**Background**

A rental firm hires out powered hip exoskeletons to walkers for hills and stairs. The unit is worn round the waist and helps each thigh forward and back; it carries no weight. A new person wears it each day, and it gets dropped, rained on and adjusted by people who have read no instructions.

**Goals**

- Help at each hip: 7.5 Nm continuous, 32 Nm for a few seconds, and speeds up to 630 degrees a second. Peak power for both hips together: 800 W.
- Leg travel of 100 degrees forward and 25 back. The thigh may swing 25 degrees outward, and the legs fold across the unit for the hire locker.
- Fits hip breadths of 310 to 360 mm. The height at which it holds the thigh adjusts over 50 mm. Both are set without tools.
- Five hours of walking on a charge. The battery changes without tools and charges in 2.5 hours from a USB-C supply.
- One control on the unit cuts the help, even if a processor hangs. Without power the wearer can still walk home.

**Constraints**

- 1.8 kg with battery.
- Each hip drive, without what joins it to waist and thigh, is at most 65 mm across and stands at most 50 mm out from the hip, so that swinging arms clear it.
- The structure takes 107 N fore and aft at each thigh, 300 mm below the hip joint, in opposite directions at once and at every width.
- IP54.
- 2,000 units a year, at a works cost of 900 euros or less.
- The maker builds small geared electric drives. It has no carbon lay-up and no metal printing.

## Design

**What the thigh asks of the hip**

The 107 N at 300 mm is the 32 Nm peak seen from the other end. Everything from the thigh to the other hip must pass that torque, and when one leg is driven forward and the other back, the frame behind the wearer is twisted by it. The second hard limit is 1.8 kg.

**Motors at the hips, not in the back**

Both motors could sit in the back unit. Their torque would then have to travel at least 142 mm to each hip by belt or cable, through arms that also change the unit's width. I put a motor on each hip axis and let only wires cross the sliding joint.

**32 Nm inside 65 mm**

The choice is a large motor with a low ratio, or a small one with a high ratio. At 18:1 and 90 per cent the motor must give 32 / (18 x 0.9) = 2.0 Nm. At equal length, torque grows with the square of the diameter, so that needs a stator of about 60 mm. With 14 mm for magnets and walls the drive is 74 mm across: too big.

So the stator is 44 x 7 mm, with 0.25 Nm rated and 1.05 Nm at 30 A. Two planetary stages share one ring of 72 teeth, module 0.5. Suns of 12 and 18 teeth give 7 x 5 = 35:1. At an assumed 88 per cent, that is 0.25 x 35 x 0.88 = 7.7 Nm rated and 32.3 Nm peak. The drive is 58 mm across.

The two output bearings, 40 x 50 x 6, sit round the ring gear instead of behind it, so they add no length. From cushion to outer face the drive measures 3 + 38 + 0.5 = 41.5 mm.

**Steel where the teeth are, mostly aluminium elsewhere**

In the second stage each mesh carries about 6.4 Nm / (3 x 4.5 mm) = 474 N, so those gears are 8 mm wide; the first stage, at 1.05 Nm / (3 x 3 mm) = 117 N, has 3. The teeth's strength and life are still to be worked out. Suns and planets are 16MnCr5, hobbed, case-hardened and ground. The ring gear has only about 1.5 mm of wall behind its teeth and would warp in a quench. It is cut from 42CrMo4 at 30 HRC and left so, which also saves a grinding step.

At 4,000 a year the housing pays for a die: A380, with one slide for the frame tube's socket, draft on its walls, and 0.5 mm of stock where bearings and flanges are milled. Hubs and output carriers are milled from 7075.

There is no brake, so the wearer can turn the gears backward when the power is off.

**Letting the leg go sideways**

A rigid leg would fight every side step. Below each drive a free hinge on a 6 mm pin lets the lever swing 91.5 degrees either way, which also folds it. The pin lies fore and aft, so it still passes the drive's torque. Its two bushes stand 24.2 mm apart between centres: 107 N x 268 mm / 24.2 mm = 1,185 N each, or 36 MPa on 6 x 5.5 mm, without the flange. PTFE on steel is good for 140.

**A lever that winds to the front of the thigh**

A straight lever would end beside the thigh, where a fore-and-aft push rolls the cuff round the leg. By its last straight, this one has moved 56 mm inward and 44 mm forward and turned 58 degrees, so that the pad lies against the front.

An aluminium flat of 30 x 5 mm would weigh about 120 g over 300 mm and leave the control's wire outside. Bought-in carbon would be lighter, but I expect it to cost more, which isn't worked out. I use two moulded shells of PA6-GF30 with 2 mm walls, welded into a closed box of 30 x 10 mm. With its fork, a lever is estimated at 83 g. Peak stress is estimated below 60 MPa, against about 110 for damp nylon; the weld is weaker, and its fatigue is to be tested.

The fork is 7075, sawn from an extrusion and milled. Its blade, 20.8 x 5.7 mm, is bonded and riveted between the shells. At its root, bending gives 107 N x 253 mm / 411 mm³ = 66 MPa; with twist and the root radius the peak is estimated at 200 MPa, where 7075 yields at about 500.

The cuff's slider grips the bevelled edges. Pegs drop into seven notches 10 mm apart, which gives 60 mm of height, and two buttons squeezed together free them. The front thigh strap is sewn to the cuff plate through two rows of moulded holes, which hold it more surely than a bond.

**A frame that widens and still resists twist**

Round tubes held by friction would need 32 Nm / (0.15 x 10 mm) = 21 kN on a 20 mm tube, far beyond a finger lever. Flat-sided tubes carry the torque by shape: 6061, 16 x 22 mm with a 1.5 mm wall, bent, with the sliding end milled to 15.8 x 21.8. Where the tube runs forward to the hip, 32 Nm / 555 mm³ = 58 MPa; inside the sleeve, at full width, its walls are estimated at 200 MPa.

Both tubes slide in one extruded and broached sleeve with 0.06 mm of play a side. Each moves 40 mm, and 35 mm stay engaged at full width. The clamp then only has to hold the width and take up play. One cam lever presses both tubes, with an estimated 1,400 N each.

**Battery, key and wires**

Four 21700 cells in series give 14.4 V x 5 Ah = 72 Wh. The pack hooks in by two toes, swings onto its contacts and latches. Its own board holds fuse, monitor and a 50 W charger.

The key on the right lever works a latch on the main board that needs no program. Any press opens both power switches at once, and so does a broken wire in its line. Only a new hold of one second, begun with the help off, closes them.

A 4.8 mm loom runs through each tube. Its spare length lies as a loop in the back unit and feeds out as the frame widens. The key's own lead passes through the hollow centre of the right drive and down the lever.

**Bought parts**

Motors, bearings, cells, connectors, buckles, screws and all pins but the hinge's are bought. Shells, hip and cuff plates and sliders are moulded; belt and cuff pads are pressed foam; straps and facings are cut by laser, then sewn or bonded.

**Order of assembly, and getting back in**

Each drive is built outward from its housing: rotor bearings, stator, rotor, ring gear, hub, gear stages. The tube is bonded in, the driver board plugged on, the loom's power cores soldered to it, and the leg pinned to its hub. The key's lead is threaded before the drive is closed. Both arms then slide into the sleeve, the clamp goes on, and the back unit closes with six screws. Battery and belt wings come last.

The ring gear has three screws of its own, so the driver board can be changed without disturbing the gears, though its power cores must be unsoldered first. The key's lead is potted, so changing it means cutting sealant.

**Check against the brief**

- Torque: not shown yet. 7.7 and 32.3 Nm, less an estimated 0.1 Nm for the output's felt seal, leave about 1 per cent, on an assumed efficiency. That and the motor's heat in its closed housing are to be tested; if either falls short, motor or ratio must grow.
- Speed: missed near the end of a charge. 630 degrees a second is 3,675 rpm at the motor, which needs 0.035 x 385 = 13.5 V. A fuller pack reaches it, at light torque only. The motor must be wound with fewer turns, the number to be worked out; driver and motor socket, now good for 30 A, must then be rated for the higher current at peak torque.
- 800 W: missed at nominal voltage. As electrical input, 14.4 V x 56 A = 806 W leaves 0.1 V for sag, and four cells in series lose more. The current limit must rise, with cells, contacts and loom plugs to suit; by how much is to be worked out. The slow 15 A fuses are to be tested. The loom's power cores are soldered to each driver's board, because a plug with three contacts a pole, rated for 3 x 6.5 = 19.5 A against a peak of 28, would be too weak.
- Travel of 100 and 25 degrees: met, 120 degrees forward and 30 back.
- Side swing of 25 degrees: met, by the hinge's 91.5 degrees.
- Folding: each hinge allows it; how both legs and their straps lie when folded together is to be tested.
- Hip breadth of 310 to 360 mm: met, 295 to 375 mm between cushions.
- Thigh height over 50 mm: met, 60 mm.
- Tool-free setting and battery change: met, by cam lever, buttons and latch.
- Five hours: to be tested; it allows 14.4 W on average.
- Charging: 72 Wh / 50 W = 1.4 h plus the slow finish, estimated below 2 h; to be tested.
- Switching off: met by the wired latch. There is no separate emergency stop, and a one-second hold would be too slow for one, so any press of the key cuts the help at once. A runaway drive crosses the hip's 150 degrees in 0.24 s, before a hand finds the key, so each driver also has a second small controller, which cuts off a motor that strays from its command, even with the driver's processor hung; how fast it does so is to be tested.
- Walking unpowered: to be tested.
- Mass: missed. The estimate is 2.07 kg, 15 per cent over. Even without both levers, 166 g, it would miss. Thicker tubes and sleeve and the finger guard add to the excess, so the buyer must be asked whether the whole of it is acceptable.
- Drive size, at most 65 and 50 mm: met, 58 mm across and 41.5 mm out.
- Thigh load: missed at full width with opposite peaks. Spots in the tubes' inside corners are estimated at 280 to 330 MPa and at the sleeve's cuts at 255, above the 240 at which 6061 yields. At rated torque they stay below 80. The tubes' walls and the sleeve round its cuts must become thicker; by how much, and at what weight, is to be worked out.
- IP54: to be tested.
- Drops, and setting by people who have read no instructions: to be tested.
- 2,000 a year: the dies and moulds are chosen for it, and no piece needs carbon lay-up or metal printing.
- Cost: not costed. Nylon levers, the unquenched ring gear and the single ring for both stages serve it.

Two weaknesses remain. Beyond about 60 degrees of flexion the fork passes the hip plate's edge in the open, a pinch point that a warning does not cure. A soft finger guard must carry the plate's face on behind the fork's whole way, leaving no edge to pass, and yield when the leg swings or folds inward, which a rigid one would bar; its shape and fixing are to be worked out, and that it keeps fingers out is to be tested. At peak torque the cuff gives an estimated 15 mm; trials with wearers must show whether the levers have to be stiffer.

The model that follows has neither the finger guard, nor the thicker tubes and sleeve, nor the new winding and current limit. Its release waits for:

- the finger guard, for the wearer's safety
- tubes, sleeve and winding, with driver and motor socket to suit
- the higher current limit and the parts that carry it
- the buyer's answer on weight
- the sums, the tests and the costing still open above

design.py (build123d, millimetres) builds the pieces and their assembly, and ends with product, the parts list, where each made piece names the folder of its shop programs. Its other words: bodies: what moves as one, the first standing still; joins: how the copies of a body hold; joints: a tree, each at 0 in the pose drawn; after: joints that move first; holds_by: the pair that keeps a setting, or hand, or load; stops: copies that meet at the end of a range; couples: gears, screws, belts and cables; springs: their two ends; cables: drawn only; order: each copy with the way it comes from, and how far; show: about six seconds of the product at work; stands: false if it is held, hung or bolted down; mounted: what a wall, door or bench holds; comes_out: pulls right out; yearly: how many are made in a year; spec: the ratings, loads, sizes and flows of such a product; turn: leaves its place by turning; drives: what moves each axis; tools: tool points with their payload; tolerances: datums, sizes and fits that matter, by piece. Part 1 of 4:

FILE: design.py
"""Powered hip exoskeleton. +x is the wearer's left, -y the way she walks; it stands as worn, in mid stride."""
from functools import cache
from math import acos, cos, degrees, pi, radians, sin, tan

from build123d import *


# ---- Stance
LEFT, RIGHT = 1, -1
SIDES = (LEFT, RIGHT)
HIP_Z = 362.5
FLEXION = {LEFT: 13, RIGHT: -4}
SPREAD = {LEFT: -1, RIGHT: 1.5}
CUFF_TILT = {LEFT: 10, RIGHT: -11}
FLEX_RANGE, FOLD, TILT_RANGE, WIDEN = (-30, 120), 91.5, 15, 40

# ---- Hip drive. Heights run outward along the hip axis from the cover's face
DRIVE_X, DRIVE_R = 150.5, 29
BOLT_R, BOLT_ANGLES, DOWEL_ANGLES, DOWEL_D, DOWEL_HOLE, DOWEL_DRILL = 27, range(30, 360, 60), (120, 240), 2, 2.02, 1.85
M2, M2_CLEAR, M3, M3_CLEAR = 2, 2.2, 3, 3.4
PRESSED, BONDED = 0.03, 0.03  # a hole is so much under a pin, and a seat has so much play for retaining compound
KNURLED = 0.05  # a hole in plastic is so much under a knurled pin
COVER_T, BOARD_ROOM_R, GLAND_R, GLAND_W, GLAND_DEPTH = 1, 23.1, 24.55, 1.5, 0.8
BOARD_Z, DRIVER_T, DRIVER_R, DRIVER_HOLE, DRIVER_SCREW_R, DRIVER_SCREW_ANGLES = 5.9, 1, 22.8, 9, 10.4, (60, 180, 300)
DRIVER_KEY_PLUG, DRIVER_PLUG_X, DRIVER_PLUG = (-14.5, -7), 12.6, (7.4, 12.6, 2)  # on the board: the key lead's plug, and the one for the loom's signals, a Pico-Lock of 2 mm pitch
DRIVER_PADS = ((19, 1.5), (17, 9.5))  # the loom's power cores run from the first place to the second, where they are soldered to the board, one pole on each side of the plug
FLOOR_Z, MOTOR_ROOM_R, HOUSING_Z = (6.2, 7.4), 25, 17.7
SEAT_R, BOSS_R, BOSS_Z, SHOULDER_R = 12.5, 8, 15.2, 4.75
STATOR_R, STACK_Z, END_TURNS, STATOR_SLOTS = 22, (9, 16), 1.3, 24
ROTOR_R, ROTOR_Z, MAGNET_POLES = (22.3, 23.6, 24.7), (8.8, 16.8), 28
SHAFT_D, SHAFT_END, SHAFT_BORE, SPLINE_Z = 5, 7.9, 2.8, 15.4
ROTOR_BEARING, ROTOR_BEARING_Z, BEARING_SPACER = (5, 11, 3), (8.2, 12.2), (9.2, 10.9, 1)
ROTOR_HUB_Z, ROTOR_HUB_R, ROTOR_HUB_BOSS, ROTOR_LIP, ROTOR_LIP_Z = (BOSS_Z, 18, 18.7), 24, 4.3, (22.6, ROTOR_R[1] - 0.02), 16.1
LEAD_WINDOW, HALL_WINDOW, LOOM_WINDOW, WINDOW_D = (-18.5, 0), (-12, 14), (19.8, 0), 6.5
MOTOR_PINS = ((1.2, 0.6, -2.1), (1.2, -1.8, 0), (1.2, 0.6, 2.1), (0.5, 2.3, -0.8), (0.5, 2.3, 0.8))  # diameter, x and y of three phases and the thermistor
HALL_PINS = [(0.5, 1.7 * cos(radians(a)), 1.7 * sin(radians(a))) for a in range(0, 360, 72)]
TERMINALS, TERMINAL_D, PIN_END, PIN_PLAY, RECEPTACLE = ((LEAD_WINDOW, MOTOR_PINS), (HALL_WINDOW, HALL_PINS)), 6.3, 2.9, 0.4, (7, 2.4)
# Two planetary stages of module 0.5 in one ring: 7 x 5 = 35 to 1
MODULE, RING_TEETH, SHIFT, BACKLASH = 0.5, 72, 0.3, 0.04
SPLINE_STEP, SPLINE_PLAY, SPLINE_LEAD_IN = 0.35, 0.05, 0.3  # a spline is a sun's teeth with their tips turned down; the play is on each flank
SUN_TEETH, PLANET_TEETH, STAGE_Z = (12, 18), (30, 27), ((19.2, 22.2), (26.2, 34.2))
STAGE_RATIO = [1 + RING_TEETH / z for z in SUN_TEETH]
ORBIT = [MODULE * (a + b) / 2 for a, b in zip(SUN_TEETH, PLANET_TEETH)]
PLANET_ANGLES, PLANET_PIN, PLANET_BEARING, THRUST_WASHER = (60, 180, 300), 5, (5, 11, 3), (5.1, 10, 0.2)
NEEDLE_CAGE, NEEDLE_BORE, NEEDLE_PIN_L = (5, 8, 8), 8.01, 13  # K5x8x8 runs on an h5 pin in a G6 bore
FIRST_CARRIER_Z, FIRST_CARRIER_T, FIRST_CARRIER_EAR = 22.4, 2, 4.4
CHEEK_Z, CHEEK_T, CHEEK_HOLE, CHEEK_EAR, POST_R, POST_ANGLES, POST_D, POST_SPIGOT = 24.6, 1.5, 11.5, 4.3, 12.5, (0, 120, 240), 8, 5
SPIGOT_PLAY = 0.1  # a post's spigot is so much under its hole in the cheek
RING_TIP_R, RING_FLANGE_Z, RING_Z, RING_PILOT = 17.45, 20.3, 35.7, (24.3, HOUSING_Z - 0.6, 19)
RING_SCREW_R, RING_SCREW_ANGLES, RING_SCREW, RING_SINK, RING_THREAD = 26.8, (18, 138, 258), (M2, 8, 3.8), 3.9, (6.2, 7.8)  # countersunk, ISO 7046
MAIN_BEARING, MAIN_BEARING_Z, RING_SHOULDER_R, CLIP_R, CLIP_T, CLIP_PLAY = (40, 50, 6), (21.5, 28.3), 21.4, 19.6, 0.5, 0.1
FELT = (41.8, 49.8, 1.6)  # oiled, and stretched over the ring gear's shoulder; it drags 0.1 Nm
HUB_Z, HUB_T, HUB_GROOVE = 27.9, 13.8, (25.6, 0.8)
CARRIER_Z, CARRIER_BOSS, CARRIER_RECESS, SCALLOP = 38, (16.8, 34.5), (23.8, 36), (4.4, 36.4)
LEAD_D, LEAD_BEND, LEAD_ANGLE, LEAD_GROOVE, LEAD_POCKET, LEAD_NOTCH_R, HUB_LEAD_GROOVE = 1, 3.2, -40, (2.2, 1.2), 7, 25.6, (2, 2)
FACE_DISC, CUSHION = (23.5, 0.5), (24.5, 3, 21)
CENTRE_TUBE, CENTRE_TUBE_Z, CARRIER_NECK, OUTPUT_MAGNET = (2, 1.5), (4.5, 35.7), (4, CHEEK_Z), (8, 3)
STOP_R, STOP_HALF, STOP_Z, STOP_PLAY, STOP_BEYOND = 26, 12, 24.5, 0.25, 4
HUB_THREAD, DOWEL_DEPTHS = (5.6, 7.2), (4.6, 5.4)  # depths, and those of their drills
# The housing is a die casting with a socket for the frame tube, flush with the cover on the wearer's side
CAST_STOCK, SOCKET_Z, SOCKET_SPAN, SOCKET_WALL, NOSE = 0.5, 10.3, (24, 33, 61), 2, (13, 16, 29.8, -1.2)
WALL_RELIEFS, WALL_RELIEF = (60, 180, 300), (40, 5)  # cast between the screws, where no dowel stands: degrees long, and width
PLATE_SCREW_X, PLATE_SPIGOT, LOOM_D, LOOM_HOLE = (38, 56), (7, 5), 4.8, (5, 5.2)
HUB_X, ROTOR_SEAT, HUB_SEAT, FIRST_PIN_HOLE = DRIVE_X + HUB_Z, ROTOR_BEARING[1] + BONDED, MAIN_BEARING[1] + BONDED, PLANET_PIN - 0.02
RING_SEAT_R, SHAFT_SEAT_R, SOCKET_TOP = (MAIN_BEARING[0] - BONDED) / 2, (SHAFT_D - BONDED) / 2, 2 * SOCKET_Z

# ---- Side hinge, and the lever below it
HINGE_AHEAD, HINGE_DOWN, TONGUE_W, HINGE_PIN, KNUCKLE_R = 28, 38, 18, 6, HUB_T / 2
TONGUE_POCKET_AT, TONGUE_POCKET = (27, -24.5), (10, 9.5)  # in the inner face
BUSH, FORK_GAP, FORK_FLOOR, FORK_NECK = (7, 6, 11, 0.5), 19.2, 7.1, 15
PIN_FIT, PIN_BORE, PIN_GROOVE, SET_SCREW, SET_SCREW_AT = 0.02, 3, (5, 3.2), (M3, 4), 4.5  # the pin is so much under the tongue's hole, and a fitted bush so much over
SPIGOT, ROOT_R, BLADE_WINDOW, LEAD_SLEEVE = (20.8, 5.7, 44), (3, 2), (10, 19, -38.5), (1.4, 2, 21)  # the fork's blade
RIVET, RIVET_HOLE, RIVET_Y, RIVET_Z = (3, 5.3, 1.8), 3.1, 5, (-24, -53)
LEVER_W, LEVER_T, LEVER_WALL, LEVER_FLANK, LEVER_EDGE, LEVER_TIP_R = 30, 10, 2, 56, 3, 7
LEVER_TOP, LEVER_KNEE, LEVER_EASE, LEVER_LOW = 60, (-56, -44, -207), (55, 40), 112
LEVER_HEAD = LEVER_TOP - FORK_NECK - 1  # the straight top, up to a fillet of glue under the fork's shoulder
MOUTH, MELT, BEAD, RACK_DEPTH, RACK_PAD = (0.8, 2.5), 0.5, 2, 1.8, (1.6, 37, 16)  # the pad's height, half length and ramps
LEVER_LEAN, LEVER_RAKE, LEVER_TWIST = 9.5, 2, 58
CUFF_DOWN, NOTCH_PITCH, NOTCHES, SLOT_W = 62, 10, range(-3, 4), 11
DRAIN_D, DRAIN_UP = 2, 5  # in the lever's back, above the tip: it lets out the rain that runs in through the fork
STUD, STUD_UP = (4.4, 0.6), 43  # the small head on the right lever's lower end, above the tip
POD_AT, POD_BASE, POD_TOP, POD_H, POD_WALL, POD_HOLE = 0.21, (20, 33), (16.5, 20), 13, 1.3, 5.5
KEY_AT, KEY_D, LIGHT_AT, LIGHT_X, LIGHT_D = -2.6, 6, 4.4, (-3.9, -1.3, 1.3, 3.9), 1.5
KEY_BOARD, KEY_BOARD_Z, KEY_SWITCH, KEY_PLUG_Y = (13.4, 18, 0.8), 6.6, 2.5, 5.6  # the switch is a PTS810

# ---- Cuff. Depths run from the middle of the lever toward the thigh
SLIDER_L, SLIDER_HALF, SLIDER_PLAY, SLIDER_DEPTHS, SLIDER_MID, CHANNEL, SEAM_RELIEF = 32, 17.6, 0.15, (-3.8, 8.2, 11), 20, (16.3, 9.2), (0.4, 0.8)
BUTTON_W, BUTTON_X, BUTTON_TRAVEL, PEG_X, PEG, BUTTON_SPRING = 16, (3.7, 18.8, 21.2), 3.5, 7, (3, 5.5), (3.2, 0.35, 13.2, 4.7)
TILT_DEPTH, TILT_PIN, TILT_R, LUG_W, EAR_X, TILT_RING = 14.6, (3, 16), 3.2, 6.6, (4.1, 8.1), (3, 1)
CUFF_FACE, CUFF_PLATE_T, CUFF_PLATE_H, CUFF_FOAM, CUFF_H, CUFF_CORNER = 1.7, 2.5, 70, 6, 94, 17
CUFF_ROLL, CUFF_FLAT, CUFF_BEND_R, CUFF_INNER, CUFF_OUTER = 8, (-14, 18), 30, (20, 18), (22, 34)
LEG_BUCKLE, ADJUSTER, THIGH_R = (36, 47, 9), (16, 54, 7), (64, 74)
STRAP_SPARE = 20  # degrees of the second bend that the tail follows: the cuff lets out to a thigh of 590
STITCH_D, STITCHES = 1.5, [(x, z) for x in (-17, 17) for z in range(-15, 16, 5)]  # moulded holes, through which the front strap is sewn to the cuff plate

# ---- Belt
WEB_W, WEB_T, LOOP_R, BAR_D, FACING_T, BINDING = 40, 1.2, 2.2, 3, 0.6, 5
BELT_Y, BELT_Z, BELT_TILT = -31, 61, 11
WING_X, WING_T, WING_H, WING_CORNER, WING_SIDE = 158, 7, 68, 20, (14, -10)
WING_BACK, WING_FRONT = (100, 62, 30), (92, 52, 40)
WAIST_BUCKLE, KEEPER_W, TAB_W, SEAM = (58, 48, 11), 19, 36, (2.5, 0.5, 0.25)  # a seam's inset, width and depth
HIP_PLATE, HIP_PLATE_T, HIP_PLATE_SCREWS, PLATE_X = (56, 54, 12), 3.5, ((2, -13), (2, 13)), 164
PLATE_CRANK, PLATE_CORED, PLATE_BOSS, PLATE_WASHER, WING_WASHER = (30, 44), (36, 46, 1.4), 7.6, (3.2, 9, 0.8), (3.2, 12, 0.8)
STIFFENER_T, STIFFENER_H, STIFFENER_BEND, STIFFENER_CORNER = 1.5, 44, 25, 10

# ---- Frame and back unit, behind the wearer
ARM, ARM_TILT, ARM_SPLAY, ARM_KINK = 142, 30, 20, 72
RAW_TUBE, TUBE_WALL, TUBE_BEND_R, TUBE_START = (16, 22, 3), 1.5, 48, 13
TUBE_STOCK, TUBE_SIZED, SIZING_D = 0.1, 96, 10  # so much is milled off each flat of the sliding end, up to that x, by a cutter of that size
TUBE = (RAW_TUBE[0] - 2 * TUBE_STOCK, RAW_TUBE[1] - 2 * TUBE_STOCK, RAW_TUBE[2] - TUBE_STOCK)
END_STOP_L, TIE_TONGUE, TIE_TONGUE_X = 14, (2.4, 4.2, 5), -2.5
STOP_SCREW_X, STOP_HEAD, TICKS, TICK = 16.5, (4.2, 1.8), range(54, 95, 10), (1, 8, 0.3)
SLEEVE_L, SLEEVE_WALL, SLEEVE_BACK_WALL, SLEEVE_PLAY, SLEEVE_WINDOW, HEAD_WAY = 176, 2, 4, 0.06, (14, 11.5, 5.5), (4.8, 2)
SLEEVE_CORNERS, BORE_CORNER, WINDOW_GUARD = (7.8, 4.6), 2.3, (0.8, 2.2, 3)  # the guard's thickness, its flange, and how far it runs along the window
FIN_T, FIN_TOP, FIN_LOW, FIN_EARS = 4, 27, 15, (15, 76)
LOBE_AT, LOBE_R, LOBE_X, BAR_PIN, STOP_PIN = (10.6, -11.9), 3.2, 52, (3, 35), (3, 4)
BAR_FRONT, BAR_BACK, BAR_END, BAR_MIDDLE, BAR_LOW, FOOT_W, FOOT_PLAY, LEG_FRONT = 1.2, 12.6, 5.5, 6, 15.2, 10, 0.1, 6.2
SLOT_FLOOR, SLOT_ROOT = 0.5, 3  # the cuts for the feet end so far behind the tube's axis, with that radius
CLAMP_Z, CAM_R, CAM_THROW, CAM_W, CAM_L, CAM_HEEL, CAM_LIFT, CAM_SEAT, EYE_BOLT_L = 20.5, 8, 1.1, 16, 72, (45, 53), 12, 20.9, 40
BACK_W, BACK_Z, BACK_R, BACK_HALF, BACK_WALL, BACK_EDGE, TUBE_HOLE, GASKET = 186, (-71.5, 30), 8, 15.5, 1.4, 3, 27, (3, 1.5, 1)
BACK_SCREWS, BACK_SCREW_L, SHELL_SCREW_HEAD = [(k * x, z) for x, z in ((81.5, CLAMP_Z), (86.5, -21), (86.5, -61)) for k in SIDES], 25, (6.9, 1.65)
NUT_PLUG, LOOM_TURN_X, TIE, TIE_X, TIE_HOLE = (12, 15, 1), 70, (2.5, 1), 56.5, 3  # the plug's hole, flange and its thickness; a cable tie's width and thickness
MAIN_BOARD, MAIN_BOARD_AT, MAIN_SCREWS = (132, 38, 1.6), (-9, -37.5), [(x, z) for x in (-62, 62) for z in (-52.5, -22.5)] + [(0, -22.5)]
CONTACT, CONTACT_Z, LOOM_PLUG, LOOM_PLUG_X = (26, 6), -47.6, (22, 10.2, 5.2), 43
LOOM_ROW, LOOM_PIN_X, XT30_PITCH, XT30_HOLE, DATA_PLUG = CONTACT_Z + 1, LOOM_PLUG_X - LOOM_PLUG[0] / 2 + 2, 5, 1.9, (29, 5.5, 4.1)
PACK, PACK_Z, PACK_R, PACK_WALL, PACK_SEAM, PACK_LEAD_IN = (150, 58, 25), -26, 6, 1.5, 4, 0.8
WELL_H, WELL_PLAY, WELL_WALL, WELL_FLARE, WELL_ROOT, TOE_X, TOE, PACK_SWING = 8, 0.15, 2.1, 16, BACK_WALL / 2, 45, (12, 2.6, 2.5), 14
CELL, CELL_CAP, CELL_ROWS, CELL_WAYS, TAB_T, PACK_BOARD, PACK_BOARD_Z, USB_X = (21.2, 70.2), (9, 0.3), (15.8, -6), (-1, 1), 0.5, (132, 21, 1.2), -25.8, -50
LATCH, LATCH_POSTS, LATCH_TRAVEL, LATCH_LUG, LATCH_SPRING, LATCH_RAMP = (42, 9, 6), (-19, 7.5), 5, (10, 3.5, 3), (4, 0.4, 17.9), 55
EJECTOR, EJECTOR_AT = (7, 0.8, 9), (-23, -48)
TAB_PAD, BRIDGE_L, TAB_EAR, EAR_ANGLES = 12, 34, (6.5, 14), (138, 170)  # an ear's width and reach, and its way in each row
NTC_X, NTC_BED, NTC_PLUGS = 30, (8, 5, 3.2, 6), ((19.5, 6.3), (-28.5, 6.8))  # the bed's length, width, height and foot
REST, PORT, TETHER, CONTACT_SEAL, CONTACT_SHOULDER, SEAL_LEAD_IN = (172, 92, 17), (12.6, 6.8, 1.5), (17, 3, 2.2), (1.5, 1.2, 3), 1, (0.5, 1)
DRAFT = 1


# ---- Sketches and paths that several pieces use
def outline(points, plane=Plane.XY):
    """A closed outline on a plane; a third number rounds that corner."""
    with BuildSketch(plane) as sketch:
        turn = sum(a[0] * b[1] - a[1] * b[0] for a, b in zip(points, [*points[1:], points[0]]))
        Polygon(*[p[:2] for p in (points if turn > 0 else points[::-1])], align=None)
        for x, y, radius in (p for p in points if len(p) == 3):
            fillet(sketch.vertices().sort_by_distance((x, y, 0))[0], radius)
    return sketch.sketch


def lathed(profile):
    """Half a section, as (radius, height), ready to revolve about Z."""
    return outline(profile, Plane.XZ)


def ring_profile(inner, outer, low, high):
    return [(inner, low), (outer, low), (outer, high), (inner, high)]


def rounded(width, height, radius, plane=Plane.XY, at=(0, 0)):
    with BuildSketch(plane) as sketch:
        with Locations(at):
            RectangleRounded(width, height, radius)
    return sketch.sketch


def discs(places, diameter, plane=Plane.XY):
    with BuildSketch(plane) as sketch:
        with Locations(*places):
            Circle(diameter / 2)
    return sketch.sketch


def polar(radius, angle):
    return radius * cos(radians(angle)), radius * sin(radians(angle))


def circle_of(radius, angles):
    return [polar(radius, a) for a in angles]


def level(z):
    return Plane.XY.offset(z)


def mirrored(half):
    """A symmetric outline from its right half."""
    return [*half, *[(-p[0], *p[1:]) for p in half[::-1] if p[0]]]


def tooth_flank(teeth, shift, thinner, root, tip, steps=2):
    """Radii along an involute flank, each with the tooth's half angle there."""
    pitch, pressure = MODULE * teeth / 2, radians(20)
    base, involute = pitch * cos(pressure), lambda a: tan(a) - a
    half = (MODULE * (pi / 2 + 2 * shift * tan(pressure)) - thinner) / (2 * pitch) + involute(pressure)
    start = max(root, base)
    radii = [start + (tip - start) * k / steps for k in range(steps + 1)]
    return [(r, degrees(half - involute(acos(min(base / r, 1))))) for r in radii]


def gear(teeth, shift, thinner=BACKLASH, root=None, tip=None, plane=Plane.XY):
    """A spur gear's outline, with a tooth on +X."""
    root = root or MODULE * (teeth / 2 - 1.25 + shift)
    flank = tooth_flank(teeth, shift, thinner, root, tip or MODULE * (teeth / 2 + 1 + shift))
    edges, step, foot = [], 360 / teeth, flank[0][1]
    for at in (k * step for k in range(teeth)):
        rise, fall = [polar(r, at - a) for r, a in flank], [polar(r, at + a) for r, a in flank[::-1]]
        edges += [Edge.make_three_point_arc(*rise), Edge.make_line(rise[-1], fall[0]), Edge.make_three_point_arc(*fall)]
        edges.append(Edge.make_line(polar(root, at + foot), polar(root, at + step - foot)))
        if flank[0][0] > root:
            edges += [Edge.make_line(polar(root, at - foot), rise[0]), Edge.make_line(fall[-1], polar(root, at + foot))]
    return plane * Face(Wire(edges))


# A route is (x, y, heading, steps); a step is a straight length, or (radius, angle) with left turns positive.
def advance(x, y, heading, step):
    if isinstance(step, tuple):
        run, way, turn = 2 * step[0] * sin(radians(abs(step[1]) / 2)), heading + step[1] / 2, step[1]
    else:
        run, way, turn = step, heading, 0
    dx, dy = polar(run, way)
    return x + dx, y + dy, heading + turn


def end_of(route):
    place = route[:3]
    for step in route[3]:
        place = advance(*place, step)
    return place


def backward(route):
    x, y, heading = end_of(route)
    return x, y, heading + 180, [(s[0], -s[1]) if isinstance(s, tuple) else s for s in route[3][::-1]]


def beside(route, left):
    x, y, heading, steps = route
    dx, dy = polar(left, heading + 90)
    return x + dx, y + dy, heading, [(s[0] - left * s[1] / abs(s[1]), s[1]) if isinstance(s, tuple) else s for s in steps]


def trimmed(route, start, end):
    """The route with its first and last straights shortened."""
    steps = route[3]
    return *advance(*route[:3], start), [steps[0] - start, *steps[1:-1], steps[-1] - end]


def looped(route, way, tail=(1.5,), gap=WEB_T + 0.2):
    """The route taken round a buckle's bar (way: 1 left, -1 right) and back onto itself."""
    over, ease = 20, 4
    run = (LOOP_R * (1 + cos(radians(over))) - ease * (1 - cos(radians(over))) - gap) / sin(radians(over))
    return *route[:3], [*route[3], (LOOP_R, way * (180 + over)), run, (ease, -way * over), *tail]


def bar_of(route, way):
    """Where the bar stands that the route's end is looped round."""
    x, y, heading = end_of(beside(route, way * LOOP_R))
    return Pos(x, y) * Rot(0, 0, heading)


def band(route, thickness):
    """The plan of a strip of that thickness along a route."""
    edges, ends = [], []
    for left in (thickness / 2, -thickness / 2):
        *place, steps = beside(route, left)
        ends.append(place[:2])
        for step in steps:
            after = advance(*place, step)
            if isinstance(step, tuple):
                edges.append(Edge.make_three_point_arc(place[:2], advance(*place, (step[0], step[1] / 2))[:2], after[:2]))
            else:
                edges.append(Edge.make_line(place[:2], after[:2]))
            place = after
        ends.append(place[:2])
    return Face(Wire([*edges, Edge.make_line(ends[0], ends[2]), Edge.make_line(ends[1], ends[3])]))


def end_corners(part, route, height):
    """The four short edges at the ends of a strip."""
    return [part.edges().sort_by(lambda e: (e.center() - Vector(x, y, z)).length)[0] for x, y, _ in (route[:3], end_of(route)) for z in (-height / 2, height / 2)]


def rim_edges(part, thickness):
    """The long edges all round a pad."""
    across = lambda e: abs(e.length - thickness) < 1e-4
    return [e for f in part.faces() if any(map(across, f.edges())) for e in f.edges() if not across(e)]


# ---- Hip drive
SOCKET = Plane((0, 0, SOCKET_Z), x_dir=(0, 1, 0), z_dir=(1, 0, 0))
LOOM_WAY = Plane((BOARD_ROOM_R, 0, LOOM_HOLE[1]), z_dir=(1, 0, 0))
HUB_FACES = (HUB_Z - HUB_T / 2, HUB_Z + HUB_T / 2)


def socket_core():
    """The die's slide: the socket with a glue gap round the tube, and a nose beyond the tube's stop."""
    with BuildPart() as core:
        extrude(rounded(RAW_TUBE[1] + 0.1, RAW_TUBE[0] + 0.1, RAW_TUBE[2], SOCKET.offset(SOCKET_SPAN[1])), SOCKET_SPAN[2] - SOCKET_SPAN[1], taper=-0.6)
        extrude(rounded(NOSE[1], NOSE[0], 4, SOCKET.offset(SOCKET_SPAN[1]), (0, NOSE[3])), NOSE[2] - SOCKET_SPAN[1], taper=4)
    return core.part


def housing_rooms():
    """What the die leaves hollow on the board's side and on the motor's, with stock for the mill."""
    s, low, high = CAST_STOCK, COVER_T - CAST_STOCK, HOUSING_Z + CAST_STOCK
    board = [(0, low), (BOARD_ROOM_R - s, low), (BOARD_ROOM_R - s - 0.2, FLOOR_Z[0] - s), (0, FLOOR_Z[0] - s)]
    motor = [(0, high), (MOTOR_ROOM_R - 0.3, high), (MOTOR_ROOM_R - 0.8, FLOOR_Z[1] + s, 0.8), (SEAT_R + s + 0.2, FLOOR_Z[1] + s), (SEAT_R + s, STACK_Z[0] + s), (BOSS_R + 0.7, STACK_Z[0] + s),
             (BOSS_R + 0.3, BOSS_Z + s), (SHOULDER_R + 0.3, BOSS_Z + s), (SHOULDER_R - 0.2, ROTOR_BEARING_Z[0] + s), (0, ROTOR_BEARING_Z[0] + s)]
    return board, motor


def wall_reliefs():
    span, width = WALL_RELIEF
    with BuildPart() as reliefs:
        with BuildSketch(level(HOUSING_Z + CAST_STOCK)):
            for angle in WALL_RELIEFS:
                SlotArc(Edge.make_circle(BOLT_R - width / 2, Plane.XY, angle - span / 2, angle + span / 2), width)
        extrude(amount=FLOOR_Z[1] - HOUSING_Z + 0.2, taper=3)
    return reliefs.part


@cache
def housing_casting():
    low, high, wide = COVER_T - CAST_STOCK, HOUSING_Z + CAST_STOCK, RAW_TUBE[1] / 2 + SOCKET_WALL + 0.3
    with BuildPart() as casting:
        extrude(outline(mirrored([(wide - 0.1, -SOCKET_Z, 5.7), (wide + 0.2, 0), (wide - 0.1, SOCKET_Z, 5.7)]), SOCKET.offset(SOCKET_SPAN[0])), SOCKET_SPAN[2] - SOCKET_SPAN[0])
        for z, beyond in ((low, -3), (high, 4)):
            revolve(lathed([(0, z), (DRIVE_R + 0.3, z), (DRIVE_R + 0.5, z + beyond), (0, z + beyond)]), Axis.Z, mode=Mode.SUBTRACT)
        revolve(lathed([(0, low), (DRIVE_R - 0.17, low), (DRIVE_R, SOCKET_Z), (DRIVE_R - 0.14, high), (0, high)]), Axis.Z)
        extrude(discs([(x, 0) for x in PLATE_SCREW_X], PLATE_SPIGOT[0] + CAST_STOCK, level(SOCKET_TOP + PLATE_SPIGOT[1])), -PLATE_SPIGOT[1] - 0.5, taper=-2)
        for room in housing_rooms():
            revolve(lathed(room), Axis.Z, mode=Mode.SUBTRACT)
        add([socket_core(), wall_reliefs()], mode=Mode.SUBTRACT)
    return casting.part


def make_drive_housing():
    """The hip plate sits on two milled spigots, which take its shear off the screws."""
    seat, bearing, spigots = ROTOR_SEAT / 2, ROTOR_BEARING_Z[0], [(x, 0) for x in PLATE_SCREW_X]
    room = [(0, 0), (DRIVE_R + 0.3, 0), (DRIVE_R + 0.3, COVER_T), (BOARD_ROOM_R, COVER_T), (BOARD_ROOM_R, FLOOR_Z[0]), (SHOULDER_R, FLOOR_Z[0]), (SHOULDER_R, bearing), (seat, bearing),
            (seat, BOSS_Z - 0.3), (seat + 0.3, BOSS_Z), (BOSS_R - 0.3, BOSS_Z), (BOSS_R, BOSS_Z - 0.3), (BOSS_R, STACK_Z[0]), (SEAT_R, STACK_Z[0]), (SEAT_R, FLOOR_Z[1]), (MOTOR_ROOM_R, FLOOR_Z[1]),
            (MOTOR_ROOM_R, HOUSING_Z), (DRIVE_R + 0.3, HOUSING_Z), (DRIVE_R + 0.3, HOUSING_Z + 1), (0, HOUSING_Z + 1)]
    with BuildPart() as housing:
        add(housing_casting())
        revolve(lathed(room), Axis.Z, mode=Mode.SUBTRACT)
        revolve(lathed(ring_profile(GLAND_R - GLAND_W / 2, GLAND_R + GLAND_W / 2, 0, COVER_T + GLAND_DEPTH)), Axis.Z, mode=Mode.SUBTRACT)
        extrude(discs(spigots, PLATE_SPIGOT[0] + 2, level(SOCKET_TOP)) - discs(spigots, PLATE_SPIGOT[0], level(SOCKET_TOP)), PLATE_SPIGOT[1], mode=Mode.SUBTRACT)
        extrude(discs(circle_of(BOLT_R, BOLT_ANGLES), M2_CLEAR), HOUSING_Z, mode=Mode.SUBTRACT)
        for size, depth in zip((DOWEL_HOLE, DOWEL_DRILL), DOWEL_DEPTHS):
            extrude(discs(circle_of(BOLT_R, DOWEL_ANGLES), size, level(HOUSING_Z)), -depth, mode=Mode.SUBTRACT)
        for size, depth in zip((M2, 1.6), RING_THREAD):
            extrude(discs(circle_of(RING_SCREW_R, RING_SCREW_ANGLES), size, level(HOUSING_Z)), -depth, mode=Mode.SUBTRACT)
        extrude(discs(circle_of(DRIVER_SCREW_R, DRIVER_SCREW_ANGLES), M2), STACK_Z[0], mode=Mode.SUBTRACT)
        extrude(discs([LEAD_WINDOW, HALL_WINDOW, LOOM_WINDOW], WINDOW_D, level(BOARD_Z)), 2, mode=Mode.SUBTRACT)
        extrude(discs(spigots, M3, level(SOCKET_TOP + PLATE_SPIGOT[1])), SOCKET_Z - SOCKET_TOP - PLATE_SPIGOT[1], mode=Mode.SUBTRACT)
        extrude(discs([(0, 0)], LOOM_HOLE[0], LOOM_WAY.offset(-2)), 12, mode=Mode.SUBTRACT)
    return housing.part


def cushion_outline():
    """Round the cover, inside its screws, and on along the socket."""
    radius, _, width = CUSHION
    corner = radius / cos(radians(30))
    neck = [(corner - width / 2 * tan(radians(30)), width / 2, 2.5), (SOCKET_SPAN[2] + 1, width / 2, 6)]
    return [*[(*polar(corner, a), radius - 4) for a in range(60, 301, 60)], *[(x, -y, r) for x, y, r in neck], *neck[::-1]]


def make_drive_cushion():
    with BuildPart() as cushion:
        extrude(outline(cushion_outline()), CUSHION[1])
    return cushion.part


def make_drive_cover():
    with BuildPart() as cover:
        extrude(discs([(0, 0)], 2 * DRIVE_R), COVER_T)
        extrude(discs(circle_of(BOLT_R, BOLT_ANGLES), M2_CLEAR), COVER_T, mode=Mode.SUBTRACT)
    return cover.part


def make_ring(inner, outer, height):
    """A plain ring or disc on z = 0, by its diameters."""
    with BuildPart() as ring:
        revolve(lathed(ring_profile(inner / 2, outer / 2, 0, height)), Axis.Z)
    return ring.part


def driver_outline():
    with BuildSketch() as sketch:
        Circle(DRIVER_R)
        Circle(DRIVER_HOLE / 2, mode=Mode.SUBTRACT)
        with Locations((DRIVER_R, 0)):
            SlotCenterToCenter(6, WINDOW_D + 0.5, mode=Mode.SUBTRACT)
        with Locations(*circle_of(DRIVER_SCREW_R, DRIVER_SCREW_ANGLES)):
            Circle(M2_CLEAR / 2, mode=Mode.SUBTRACT)
    return sketch.sketch


def driver_board_blank():
    with BuildPart() as board:
        extrude(driver_outline(), DRIVER_T)
    return board.part


def make_driver_board():
    """With the plated holes for the stator's pins. It is fitted face down."""
    with BuildPart() as board:
        add(driver_board_blank())
        for (x, y), pins in TERMINALS:
            for d, dx, dy in pins:
                extrude(discs([(x + dx, -y - dy)], d + PIN_PLAY), DRIVER_T, mode=Mode.SUBTRACT)
    return board.part


def make_receptacle(pins):
    """A socket on the driver, entered from below through the board."""
    with BuildPart() as socket:
        extrude(discs([(0, 0)], RECEPTACLE[0]), -RECEPTACLE[1])
        for d, x, y in pins:
            extrude(discs([(x, y)], d), -RECEPTACLE[1], mode=Mode.SUBTRACT)
    return socket.part


def driver_pad_outline():
    return driver_outline() - discs([LEAD_WINDOW, HALL_WINDOW], WINDOW_D)


def make_driver_pad():
    """Heat-conducting silicone sheet: it keeps the board's vias off the housing's floor, and leads the bridge's heat into it."""
    with BuildPart() as pad:
        extrude(driver_pad_outline(), FLOOR_Z[0] - BOARD_Z)
    return pad.part


def make_stator():
    """Its windings and sensors end on two pin headers. These clock it in the floor's windows, and the driver plugs onto them one way only."""
    with BuildPart() as stator:
        revolve(lathed(ring_profile(BOSS_R + 0.02, SEAT_R + 1.5, *STACK_Z)), Axis.Z)
        with Locations((0, 0, sum(STACK_Z) / 2)):
            with PolarLocations(17.5, STATOR_SLOTS):
                Box(7.4, 3.3, STACK_Z[1] - STACK_Z[0] + 2 * END_TURNS)
        revolve(lathed(ring_profile(STATOR_R - 1, STATOR_R, *STACK_Z)), Axis.Z)
        extrude(discs(circle_of(DRIVER_SCREW_R, DRIVER_SCREW_ANGLES), 2.5), STACK_Z[1], mode=Mode.SUBTRACT)
        for (x, y), pins in TERMINALS:
            extrude(discs([(x, y)], TERMINAL_D, level(FLOOR_Z[0])), STACK_Z[0] - END_TURNS + 0.5 - FLOOR_Z[0])
            for d, dx, dy in pins:
                extrude(discs([(x + dx, y + dy)], d, level(PIN_END)), FLOOR_Z[0] - PIN_END)
    return stator.part


def make_magnet_ring():
    with BuildPart() as rotor:
        revolve(lathed(ring_profile(ROTOR_R[1], ROTOR_R[2], *ROTOR_Z)), Axis.Z)
        with Locations((0, 0, sum(STACK_Z) / 2)):
            with PolarLocations(ROTOR_R[0] + 0.75, MAGNET_POLES):
                Box(1.5, 4.2, STACK_Z[1] - STACK_Z[0])
    return rotor.part


def sun_tip(teeth):
    return MODULE * (teeth / 2 + 1 + SHIFT)


def spline_root(teeth):
    return MODULE * (teeth / 2 - 0.8 + SHIFT)


def spline_hole(teeth):
    """It slips over a sun's spline with room for the quench and for retaining compound."""
    return gear(teeth, SHIFT, BACKLASH - 2 * SPLINE_PLAY, spline_root(teeth), sun_tip(teeth) - SPLINE_STEP + SPLINE_PLAY)


def spline_mouth(teeth, z):
    """The lead-in of a spline's hole, in a face that looks up."""
    root = spline_root(teeth)
    return lathed([(0, z), (root + SPLINE_LEAD_IN, z), (root - 0.1, z - SPLINE_LEAD_IN - 0.1), (0, z - SPLINE_LEAD_IN - 0.1)])


def sun_blank(teeth, low, step, high):
    """Its outside, as (radius, height): lead-in, spline, the shoulder that the spline's mate stops on, and the teeth's tips."""
    tip = sun_tip(teeth)
    spline = tip - SPLINE_STEP
    return [(spline - SPLINE_LEAD_IN, low), (spline, low + SPLINE_LEAD_IN), (spline, step), (tip, step), (tip, high)]


def make_sun(teeth, low, step, high):
    blank = sun_blank(teeth, low, step, high)
    with BuildPart() as sun:
        extrude(gear(teeth, SHIFT, plane=level(low)), high - low, dir=(0, 0, 1))
        revolve(lathed([*blank[:3], (blank[-1][0] + 1, step), (blank[-1][0] + 1, low)]), Axis.Z, mode=Mode.SUBTRACT)
    return sun.part


def make_rotor_hub():
    """It stands between the shaft's shoulder and the upper bearing's inner ring, 0.7 over the end turns; narrow bearings take 0.24 of that at most."""
    boss, (inner, lip), (low, web, top) = ROTOR_HUB_BOSS, ROTOR_LIP, ROTOR_HUB_Z
    with BuildPart() as hub:
        revolve(lathed([(0, low), (boss, low), (boss, web), (inner, web), (inner, ROTOR_LIP_Z), (lip, ROTOR_LIP_Z), (lip, ROTOR_Z[1]), (ROTOR_HUB_R, ROTOR_Z[1]), (ROTOR_HUB_R, top), (0, top)]), Axis.Z)
        revolve(spline_mouth(SUN_TEETH[0], top), Axis.Z, mode=Mode.SUBTRACT)
        extrude(spline_hole(SUN_TEETH[0]), top, dir=(0, 0, 1), mode=Mode.SUBTRACT)
    return hub.part


SHAFT_PROFILE = [(SHAFT_BORE / 2, SHAFT_END), (SHAFT_SEAT_R - 0.3, SHAFT_END), (SHAFT_SEAT_R, SHAFT_END + 0.3), (SHAFT_SEAT_R, SPLINE_Z), (SHAFT_BORE / 2, SPLINE_Z)]
FIRST_SUN = (SUN_TEETH[0], SPLINE_Z, ROTOR_HUB_Z[2], STAGE_Z[0][1])


def make_rotor_shaft():
    """The first sun is cut on its end. Its teeth run on through the rotor's hub as a spline."""
    with BuildPart() as shaft:
        revolve(lathed(SHAFT_PROFILE), Axis.Z)
        add(make_sun(*FIRST_SUN))
        Cylinder(SHAFT_BORE / 2, 50, mode=Mode.SUBTRACT)
    return shaft.part


def make_wheel(teeth, shift, bore, width):
    with BuildPart() as wheel:
        extrude(gear(teeth, shift), width, dir=(0, 0, 1))
        Cylinder(bore / 2, 2 * width, mode=Mode.SUBTRACT)
    return wheel.part


def make_first_planet():
    return make_wheel(PLANET_TEETH[0], -SHIFT, PLANET_BEARING[1] + BONDED, STAGE_Z[0][1] - STAGE_Z[0][0])


def make_second_planet():
    return make_wheel(PLANET_TEETH[1], -SHIFT, NEEDLE_BORE, STAGE_Z[1][1] - STAGE_Z[1][0])


SUN_L, SUN_BORE = STAGE_Z[1][1] - FIRST_CARRIER_Z, CARRIER_NECK[0] + 0.6
SECOND_SUN = (SUN_TEETH[1], 0, FIRST_CARRIER_T, SUN_L)


def make_second_sun():
    """Its teeth run on into the first carrier as a spline. It floats 0.11 on its planets, 0.3 clear of the neck in which the output carrier holds the centre tube."""
    with BuildPart() as sun:
        add(make_sun(*SECOND_SUN))
        Cylinder(SUN_BORE / 2, 2 * SUN_L, mode=Mode.SUBTRACT)
    return sun.part


def first_carrier_outline():
    return outline([(*polar(ORBIT[0] + 2 * FIRST_CARRIER_EAR, a), FIRST_CARRIER_EAR) for a in PLANET_ANGLES])


def make_first_carrier():
    with BuildPart() as carrier:
        extrude(first_carrier_outline(), FIRST_CARRIER_T)
        revolve(spline_mouth(SUN_TEETH[1], FIRST_CARRIER_T), Axis.Z, mode=Mode.SUBTRACT)
        extrude(spline_hole(SUN_TEETH[1]), FIRST_CARRIER_T, dir=(0, 0, 1), mode=Mode.SUBTRACT)
        extrude(discs(circle_of(ORBIT[0], PLANET_ANGLES), FIRST_PIN_HOLE), FIRST_CARRIER_T, mode=Mode.SUBTRACT)
    return carrier.part


def ring_teeth():
    return gear(RING_TEETH, -SHIFT, thinner=-BACKLASH, root=RING_TIP_R, tip=MODULE * (RING_TEETH / 2 + 1.25 - SHIFT))


CLIP_Z = MAIN_BEARING_Z[1] + MAIN_BEARING[2]
CLIP_TOP = CLIP_Z + CLIP_T + CLIP_PLAY
RING_PROFILE = [(RING_TIP_R - 0.1, RING_PILOT[2]), (RING_PILOT[0], RING_PILOT[2]), RING_PILOT[:2], (MOTOR_ROOM_R - 0.22, RING_PILOT[1]), (MOTOR_ROOM_R - 0.02, RING_PILOT[1] + 0.2),
                (MOTOR_ROOM_R - 0.02, HOUSING_Z), (DRIVE_R, HOUSING_Z), (DRIVE_R, RING_FLANGE_Z), (RING_SHOULDER_R, RING_FLANGE_Z), (RING_SHOULDER_R, MAIN_BEARING_Z[0]), (RING_SEAT_R, MAIN_BEARING_Z[0]),
                (RING_SEAT_R, CLIP_Z), (CLIP_R, CLIP_Z), (CLIP_R, CLIP_TOP), (RING_SEAT_R, CLIP_TOP), (RING_SEAT_R, RING_Z - 0.3), (RING_SEAT_R - 0.3, RING_Z), (RING_TIP_R - 0.1, RING_Z)]
OUTPUT_SPACER = (MAIN_BEARING[0] + 0.1, 42.6, HUB_GROOVE[1])


def sector(inner, outer, first, last, corner):
    """Part of a ring between two angles, with round inner corners."""
    arc = lambda radius: [polar(radius, a) for a in (first, (first + last) / 2, last)]
    with BuildSketch() as sketch:
        with BuildLine():
            ThreePointArc(*arc(inner))
            ThreePointArc(*arc(outer))
            for end in (0, 2):
                Line(arc(inner)[end], arc(outer)[end])
        make_face()
        fillet(sketch.vertices().sort_by_distance((0, 0, 0))[:2], corner)
    return sketch.sketch


def stop_lug():
    return sector(STOP_R + STOP_PLAY, DRIVE_R, -STOP_HALF, STOP_HALF, 0.85)


def stop_rebate():
    """The lug's way in the hub's inner face. It runs on past each end of the range, by twice what the rotor needs to stop."""
    reach = STOP_HALF + STOP_BEYOND
    return sector(STOP_R, DRIVE_R + 4, 180 - ARM_TILT - FLEX_RANGE[1] - reach, 180 - ARM_TILT - FLEX_RANGE[0] + reach, 1.05)


def make_ring_gear():
    """Cut from steel as sold, at 30 HRC, so that no quench warps it. Both output bearings slide onto its outside, and the lug on its flange stops the hub.
    Three sunk screws of its own hold it and its gasket from the moment it is on, and while the cover is off; the cover's six add to them."""
    with BuildPart() as ring:
        revolve(lathed(RING_PROFILE), Axis.Z)
        extrude(level(RING_FLANGE_Z) * stop_lug(), STOP_Z - RING_FLANGE_Z, dir=(0, 0, 1))
        extrude(ring_teeth(), RING_Z, dir=(0, 0, 1), mode=Mode.SUBTRACT)
        extrude(discs(circle_of(BOLT_R, BOLT_ANGLES), M2), RING_Z, mode=Mode.SUBTRACT)
        extrude(discs(circle_of(BOLT_R, DOWEL_ANGLES), DOWEL_HOLE), RING_Z, mode=Mode.SUBTRACT)
        with Locations(*[(*p, RING_FLANGE_Z) for p in circle_of(RING_SCREW_R, RING_SCREW_ANGLES)]):
            CounterSinkHole(M2_CLEAR / 2, RING_SINK / 2, RING_FLANGE_Z - HOUSING_Z, 90)
    return ring.part


def hub_outline():
    """X is forward and Y up: the ring and the hinge's tongue."""
    back, front, foot = HINGE_AHEAD - TONGUE_W / 2, HINGE_AHEAD + TONGUE_W / 2, -HINGE_DOWN - KNUCKLE_R
    with BuildSketch() as sketch:
        Circle(DRIVE_R)
        add(outline([(back, foot), (front, foot), (front, -HINGE_DOWN + 12, 20), polar(DRIVE_R - 1, -14), (back, -10)]))
        fillet([v for v in sketch.vertices() if abs(Vector(v).length - DRIVE_R) < 1e-4 and abs(v.Y) > 1e-4], 3.1)
    return sketch.sketch

def hub_lead_route():
    """The key's lead on the right hub's outer face, from under the carrier's rim to the knuckle."""
    start, radius, turn = BOLT_R, 6, -90 - LEAD_ANGLE
    run = (HINGE_AHEAD - end_of((*polar(start, LEAD_ANGLE), LEAD_ANGLE, [(radius, turn)]))[0]) / cos(radians(LEAD_ANGLE))
    route = (*polar(start, LEAD_ANGLE), LEAD_ANGLE, [run, (radius, turn)])
    return *route[:3], [*route[3], end_of(route)[1] + HINGE_DOWN]


def hub_lead_groove():
    """Across the face, and on round the knuckle, where a disc cutter runs out."""
    (width, depth), route, disc = HUB_LEAD_GROOVE, hub_lead_route(), 10
    with BuildPart() as groove:
        with BuildSketch(level(HUB_T / 2)):
            add(band(route, width))
            with Locations(route[:2]):
                Circle(width / 2)
        extrude(amount=-depth)
        with BuildSketch(Plane.YZ.offset(HINGE_AHEAD) * Pos(-HINGE_DOWN, 0)) as round_knuckle:
            Rectangle(KNUCKLE_R + 1, HUB_T + 2, align=(Align.MAX, Align.CENTER))
            Circle(KNUCKLE_R - depth, mode=Mode.SUBTRACT)
            with Locations((0, depth - KNUCKLE_R - disc)):
                Circle(disc)
        extrude(amount=width / 2, both=True)
    return groove.part


def make_output_hub(side):
    """The right one is drawn, with its outer face up. The hinge's pin slips in, which leaves the knuckle free of stress, and a set screw holds it."""
    seat, half, groove = HUB_SEAT / 2, HUB_T / 2, (HUB_GROOVE[1] + CLIP_PLAY) / 2
    bore = [(0, -half), (seat + 0.3, -half), (seat, 0.3 - half), (seat, -groove), (HUB_GROOVE[0], -groove)]
    with BuildPart() as hub:
        extrude(hub_outline(), half, both=True)
        fillet(hub.edges().filter_by(Axis.X).group_by(Axis.Y)[0], KNUCKLE_R - 0.01)
        revolve(lathed(bore + [(r, -z) for r, z in bore[::-1]]), Axis.Z, mode=Mode.SUBTRACT)
        for angles, sizes, depths in ((BOLT_ANGLES, (M2, 1.6), HUB_THREAD), (DOWEL_ANGLES, (DOWEL_HOLE, DOWEL_DRILL), DOWEL_DEPTHS)):
            for size, depth in zip(sizes, depths):
                extrude(discs(circle_of(BOLT_R, [LEAD_ANGLE + a for a in angles]), size, level(half)), -depth, mode=Mode.SUBTRACT)
        extrude(level(-half) * stop_rebate(), STOP_Z + STOP_PLAY - HUB_FACES[0], dir=(0, 0, 1), mode=Mode.SUBTRACT)
        extrude(discs([TONGUE_POCKET_AT], TONGUE_POCKET[0], level(-half)), TONGUE_POCKET[1], mode=Mode.SUBTRACT)
        extrude(discs([(-HINGE_DOWN, 0)], HINGE_PIN, Plane.YZ), HINGE_AHEAD + TONGUE_W, mode=Mode.SUBTRACT)
        extrude(discs([(HINGE_AHEAD + SET_SCREW_AT, -HINGE_DOWN)], SET_SCREW[0]), -half, mode=Mode.SUBTRACT)
        if side == RIGHT:
            add(hub_lead_groove(), mode=Mode.SUBTRACT)
        else:
            mirror(about=Plane.XY, mode=Mode.REPLACE)
    return hub.part


def make_lead_cover():
    """Sealant, struck off flush over the lead in the right hub's groove."""
    with BuildPart() as cover:
        extrude(level(HUB_T / 2) * band(hub_lead_route(), HUB_LEAD_GROOVE[0]), HUB_LEAD_GROOVE[1], dir=(0, 0, -1))
    return cover.part


CLIP_SPRUNG = 0.4  # on the diameter, so that each grips its groove's floor
RING_CLIP, HUB_CLIP = (2 * CLIP_R - CLIP_SPRUNG, 42.4, CLIP_T), (47.6, 2 * HUB_GROOVE[0] + CLIP_SPRUNG, HUB_GROOVE[1])


def clip_outline(inner, outer):
    with BuildSketch() as sketch:
        Circle(outer / 2)
        Circle(inner / 2, mode=Mode.SUBTRACT)
        Rectangle(outer, 5, align=(Align.MIN, Align.CENTER), mode=Mode.SUBTRACT)
    return sketch.sketch


def make_clip(inner, outer, thickness):
    """A split retaining ring, thinner than those that are sold."""
    with BuildPart() as clip:
        extrude(clip_outline(inner, outer), thickness)
    return clip.part


CARRIER_PILOT, CARRIER_BORE = (HUB_SEAT / 2 - 0.02, CLIP_Z + 0.05), CENTRE_TUBE[0] + BONDED


def make_output_carrier():
    """The pod's outer face. Three posts between the planets carry the cheek. The key's lead leaves by the groove on +X, and drops through the rim."""
    (pilot, end), (neck, neck_z), bore, posts = CARRIER_PILOT, CARRIER_NECK, CARRIER_BORE / 2, circle_of(POST_R, POST_ANGLES)
    with BuildPart() as carrier:
        revolve(lathed([(bore, neck_z), (neck / 2, neck_z), (neck / 2, CARRIER_BOSS[1]), CARRIER_BOSS, (CARRIER_BOSS[0], CARRIER_RECESS[1]), CARRIER_RECESS, (CARRIER_RECESS[0], end), (pilot - 0.15, end), (pilot, end + 0.15), (pilot, HUB_FACES[1]),
                        (DRIVE_R, HUB_FACES[1]), (DRIVE_R, CARRIER_Z - 1), (DRIVE_R - 1, CARRIER_Z), (LEAD_POCKET / 2, CARRIER_Z), (LEAD_POCKET / 2, CENTRE_TUBE_Z[1]), (bore, CENTRE_TUBE_Z[1])]), Axis.Z)
        extrude(discs(posts, POST_D, level(CHEEK_Z + CHEEK_T)), CARRIER_BOSS[1] - CHEEK_Z - CHEEK_T)
        extrude(discs(posts, POST_SPIGOT - SPIGOT_PLAY, level(CHEEK_Z)), CHEEK_T)
        extrude(discs(circle_of(ORBIT[1], PLANET_ANGLES), PLANET_PIN - PRESSED), CARRIER_Z, mode=Mode.SUBTRACT)
        extrude(discs(circle_of(BOLT_R, BOLT_ANGLES), M2_CLEAR), CARRIER_Z, mode=Mode.SUBTRACT)
        extrude(discs(circle_of(BOLT_R, DOWEL_ANGLES), DOWEL_HOLE), CARRIER_Z, mode=Mode.SUBTRACT)
        with BuildSketch(level(SCALLOP[1])):
            with PolarLocations(BOLT_R + 2, len(BOLT_ANGLES), BOLT_ANGLES[0]):
                SlotCenterToCenter(4, SCALLOP[0])
        extrude(amount=2, mode=Mode.SUBTRACT)
        for start, depth in ((0, LEAD_GROOVE[1]), (LEAD_NOTCH_R, CARRIER_Z - HUB_FACES[1])):
            with BuildSketch(level(CARRIER_Z)):
                with Locations((start + DRIVE_R, 0)):
                    SlotOverall(2 * DRIVE_R, LEAD_GROOVE[0])
            extrude(amount=-depth, mode=Mode.SUBTRACT)
    return carrier.part


def cheek_outline():
    corners = sorted([*[(a, POST_R) for a in POST_ANGLES], *[(a, ORBIT[1]) for a in PLANET_ANGLES]])
    return outline([(*polar(r + CHEEK_EAR / cos(radians(30)), a), CHEEK_EAR) for a, r in corners])


def make_carrier_cheek():
    """It is pressed onto the inner ends of the second stage's pins, which alone locate it: their holes are reamed through carrier and cheek together, and the two are kept as a pair.
    It stops on the posts' shoulders; high-strength retaining compound fills the play round their spigots, which take half of the torque."""
    with BuildPart() as cheek:
        extrude(cheek_outline(), CHEEK_T)
        extrude(discs([(0, 0)], CHEEK_HOLE), CHEEK_T, mode=Mode.SUBTRACT)
        extrude(discs(circle_of(POST_R, POST_ANGLES), POST_SPIGOT), CHEEK_T, mode=Mode.SUBTRACT)
        extrude(discs(circle_of(ORBIT[1], PLANET_ANGLES), PLANET_PIN - PRESSED), CHEEK_T, mode=Mode.SUBTRACT)
    return cheek.part


def make_lead_seal():
    """Sealant that fills the carrier's groove and the notch in its rim."""
    inner, floor, notch = FACE_DISC[0] - 8, CARRIER_Z - LEAD_GROOVE[1], LEAD_NOTCH_R + LEAD_GROOVE[0] / 2
    with BuildPart() as seal:
        extrude(outline([(inner, CARRIER_Z), (inner, floor), (notch, floor), (notch, HUB_FACES[1]), (DRIVE_R, HUB_FACES[1]), (DRIVE_R, CARRIER_Z - 1), (DRIVE_R - 1, CARRIER_Z)], Plane.XZ),
                LEAD_GROOVE[0] / 2, both=True)
    return seal.part


# Each lies in a nest of its own shape while hot gas melts both rims, and the nests close onto stops at the lever's thickness. The back's rim is moulded higher by MELT, which the weld uses up.
# The nests shut the seam from outside, so the melt runs inward, into a bead in the corners beside the blade. The slider is relieved for what is left along the seam.
BLADE_FOOT = -FORK_NECK - SPIGOT[2]
RIVETS = [(way * RIVET_Y, z) for z in RIVET_Z for way in SIDES]


def fork_section():
    """The extrusion that the fork is cut from: knuckle, neck and blade."""
    with BuildSketch() as sketch:
        Circle(KNUCKLE_R)
        add(outline(mirrored([(SPIGOT[1] / 2 - 0.8, BLADE_FOOT, 0.8), (SPIGOT[1] / 2, BLADE_FOOT + 2.5), (SPIGOT[1] / 2, -FORK_NECK, ROOT_R[1]), (LEVER_T / 2, -FORK_NECK),
                              (KNUCKLE_R, -FORK_FLOOR + 1, 6), (KNUCKLE_R, 0)])))
    return sketch.sketch


def make_hinge_fork():
    """The pin lies along Y, and +X is outboard. The blade has a radius all round its root; the key's lead runs down its middle, where it bears least."""
    width, length, middle = BLADE_WINDOW
    with BuildPart() as fork:
        extrude(Plane.XZ * fork_section(), LEVER_W / 2, both=True)
        extrude(outline(mirrored([(FORK_GAP / 2, -FORK_FLOOR), (FORK_GAP / 2, KNUCKLE_R + 1)]), Plane.YZ), KNUCKLE_R + 1, both=True, mode=Mode.SUBTRACT)
        for way in SIDES:
            beside_blade = [(way * SPIGOT[0] / 2, BLADE_FOOT - 1), (way * LEVER_W, BLADE_FOOT - 1), (way * LEVER_W, -FORK_NECK), (way * SPIGOT[0] / 2, -FORK_NECK, ROOT_R[0])]
            extrude(outline(beside_blade, Plane.YZ), KNUCKLE_R, both=True, mode=Mode.SUBTRACT)
        extrude(rounded(width, length, width / 2 - 0.5, Plane.YZ, (0, middle)), KNUCKLE_R, both=True, mode=Mode.SUBTRACT)
        extrude(discs(RIVETS, RIVET_HOLE, Plane.YZ), KNUCKLE_R, both=True, mode=Mode.SUBTRACT)
        extrude(discs([(0, 0)], LEAD_SLEEVE[1] + 0.1), BLADE_FOOT, mode=Mode.SUBTRACT)
        extrude(discs([(0, 0)], BUSH[0], Plane.XZ), LEVER_W, both=True, mode=Mode.SUBTRACT)
    return fork.part


def make_hinge_bush():
    """Steel-backed PTFE, good for 140 MPa against the 36 of the peak torque. Its bore is drawn as fitted, with running play."""
    with BuildPart() as bush:
        bore, outside = (HINGE_PIN + PIN_FIT) / 2, BUSH[0] / 2 + 0.02
        revolve(lathed([(bore, -BUSH[3]), (BUSH[2] / 2, -BUSH[3]), (BUSH[2] / 2, 0), (outside, 0), (outside, BUSH[1] - BUSH[3]), (bore, BUSH[1] - BUSH[3])]), Axis.Z)
    return bush.part


PIN_R = (HINGE_PIN - PIN_FIT) / 2
PIN_PROFILE = [(PIN_R - 0.4, LEVER_W / 2), (PIN_R, LEVER_W / 2 - 0.4), (PIN_R, 0.4 - LEVER_W / 2), (PIN_R - 0.4, -LEVER_W / 2)]


def make_hinge_pin():
    """Hollow, with a groove for the set screw that locks it in the hub's tongue."""
    floor, width = PIN_GROOVE
    with BuildPart() as pin:
        revolve(lathed([(PIN_BORE / 2, LEVER_W / 2), *PIN_PROFILE, (PIN_BORE / 2, -LEVER_W / 2)]), Axis.Z)
        revolve(lathed(ring_profile(floor / 2, HINGE_PIN, SET_SCREW_AT - width / 2, SET_SCREW_AT + width / 2)), Axis.Z, mode=Mode.SUBTRACT)
    return pin.part


def lever_station(t, side=LEFT):
    """A cross-section's plane, from t = 0 where the lever starts to wind to 1 where it runs straight again.
    X lies across the lever and Y points at the thigh. The shells are drawn turned by half the twist, so that their moulds open along X."""
    up = Vector(0, 0, 1).rotate(Axis.Y, LEVER_LEAN).rotate(Axis.X, -LEVER_RAKE)
    a, d = Vector(0, 0, -LEVER_TOP), Vector(LEVER_KNEE)
    b, c = a - Vector(0, 0, LEVER_EASE[0]), d + up * LEVER_EASE[1]
    at = a * (1 - t) ** 3 + b * 3 * t * (1 - t) ** 2 + c * 3 * t * t * (1 - t) + d * t ** 3
    along = ((a - b) * (1 - t) ** 2 + (b - c) * 2 * t * (1 - t) + (c - d) * t * t).normalized()
    inward = Vector(polar(1, 180 - LEVER_TWIST * t * t * (3 - 2 * t)))
    at, across, along = (v.rotate(Axis.Z, LEVER_TWIST / 2) for v in (at, inward.cross(along), along))
    flip = lambda v: Vector(side * v.X, v.Y, v.Z)
    return Plane(flip(at), x_dir=flip(across), z_dir=flip(along) * side)


def lever_section(way, beyond=0, flare=0, bead=0):
    """Outside and inside of a shell, from rim to rim or so far beyond the seam. way: -1 the outer shell, 1 the inner."""
    run, half, deep, wall = 1 / tan(radians(LEVER_FLANK)), LEVER_W / 2, LEVER_T / 2, LEVER_WALL - flare
    rim, room = half - wall / sin(radians(LEVER_FLANK)), deep - wall
    corner = [(rim - bead * run, 0), (rim - bead * run, way * bead)] if bead else [(rim + beyond * run, -way * beyond)]
    return mirrored([(half + beyond * run, -way * beyond), (half - deep * run, way * deep, LEVER_EDGE)]), mirrored([*corner, (rim - room * run, way * room)])


def lever_winding(section, first=0, last=1, count=15):
    face = outline(section).face()
    return Solid.make_loft([lever_station(first + (last - first) * k / (count - 1)) * face.outer_wire() for k in range(count)])
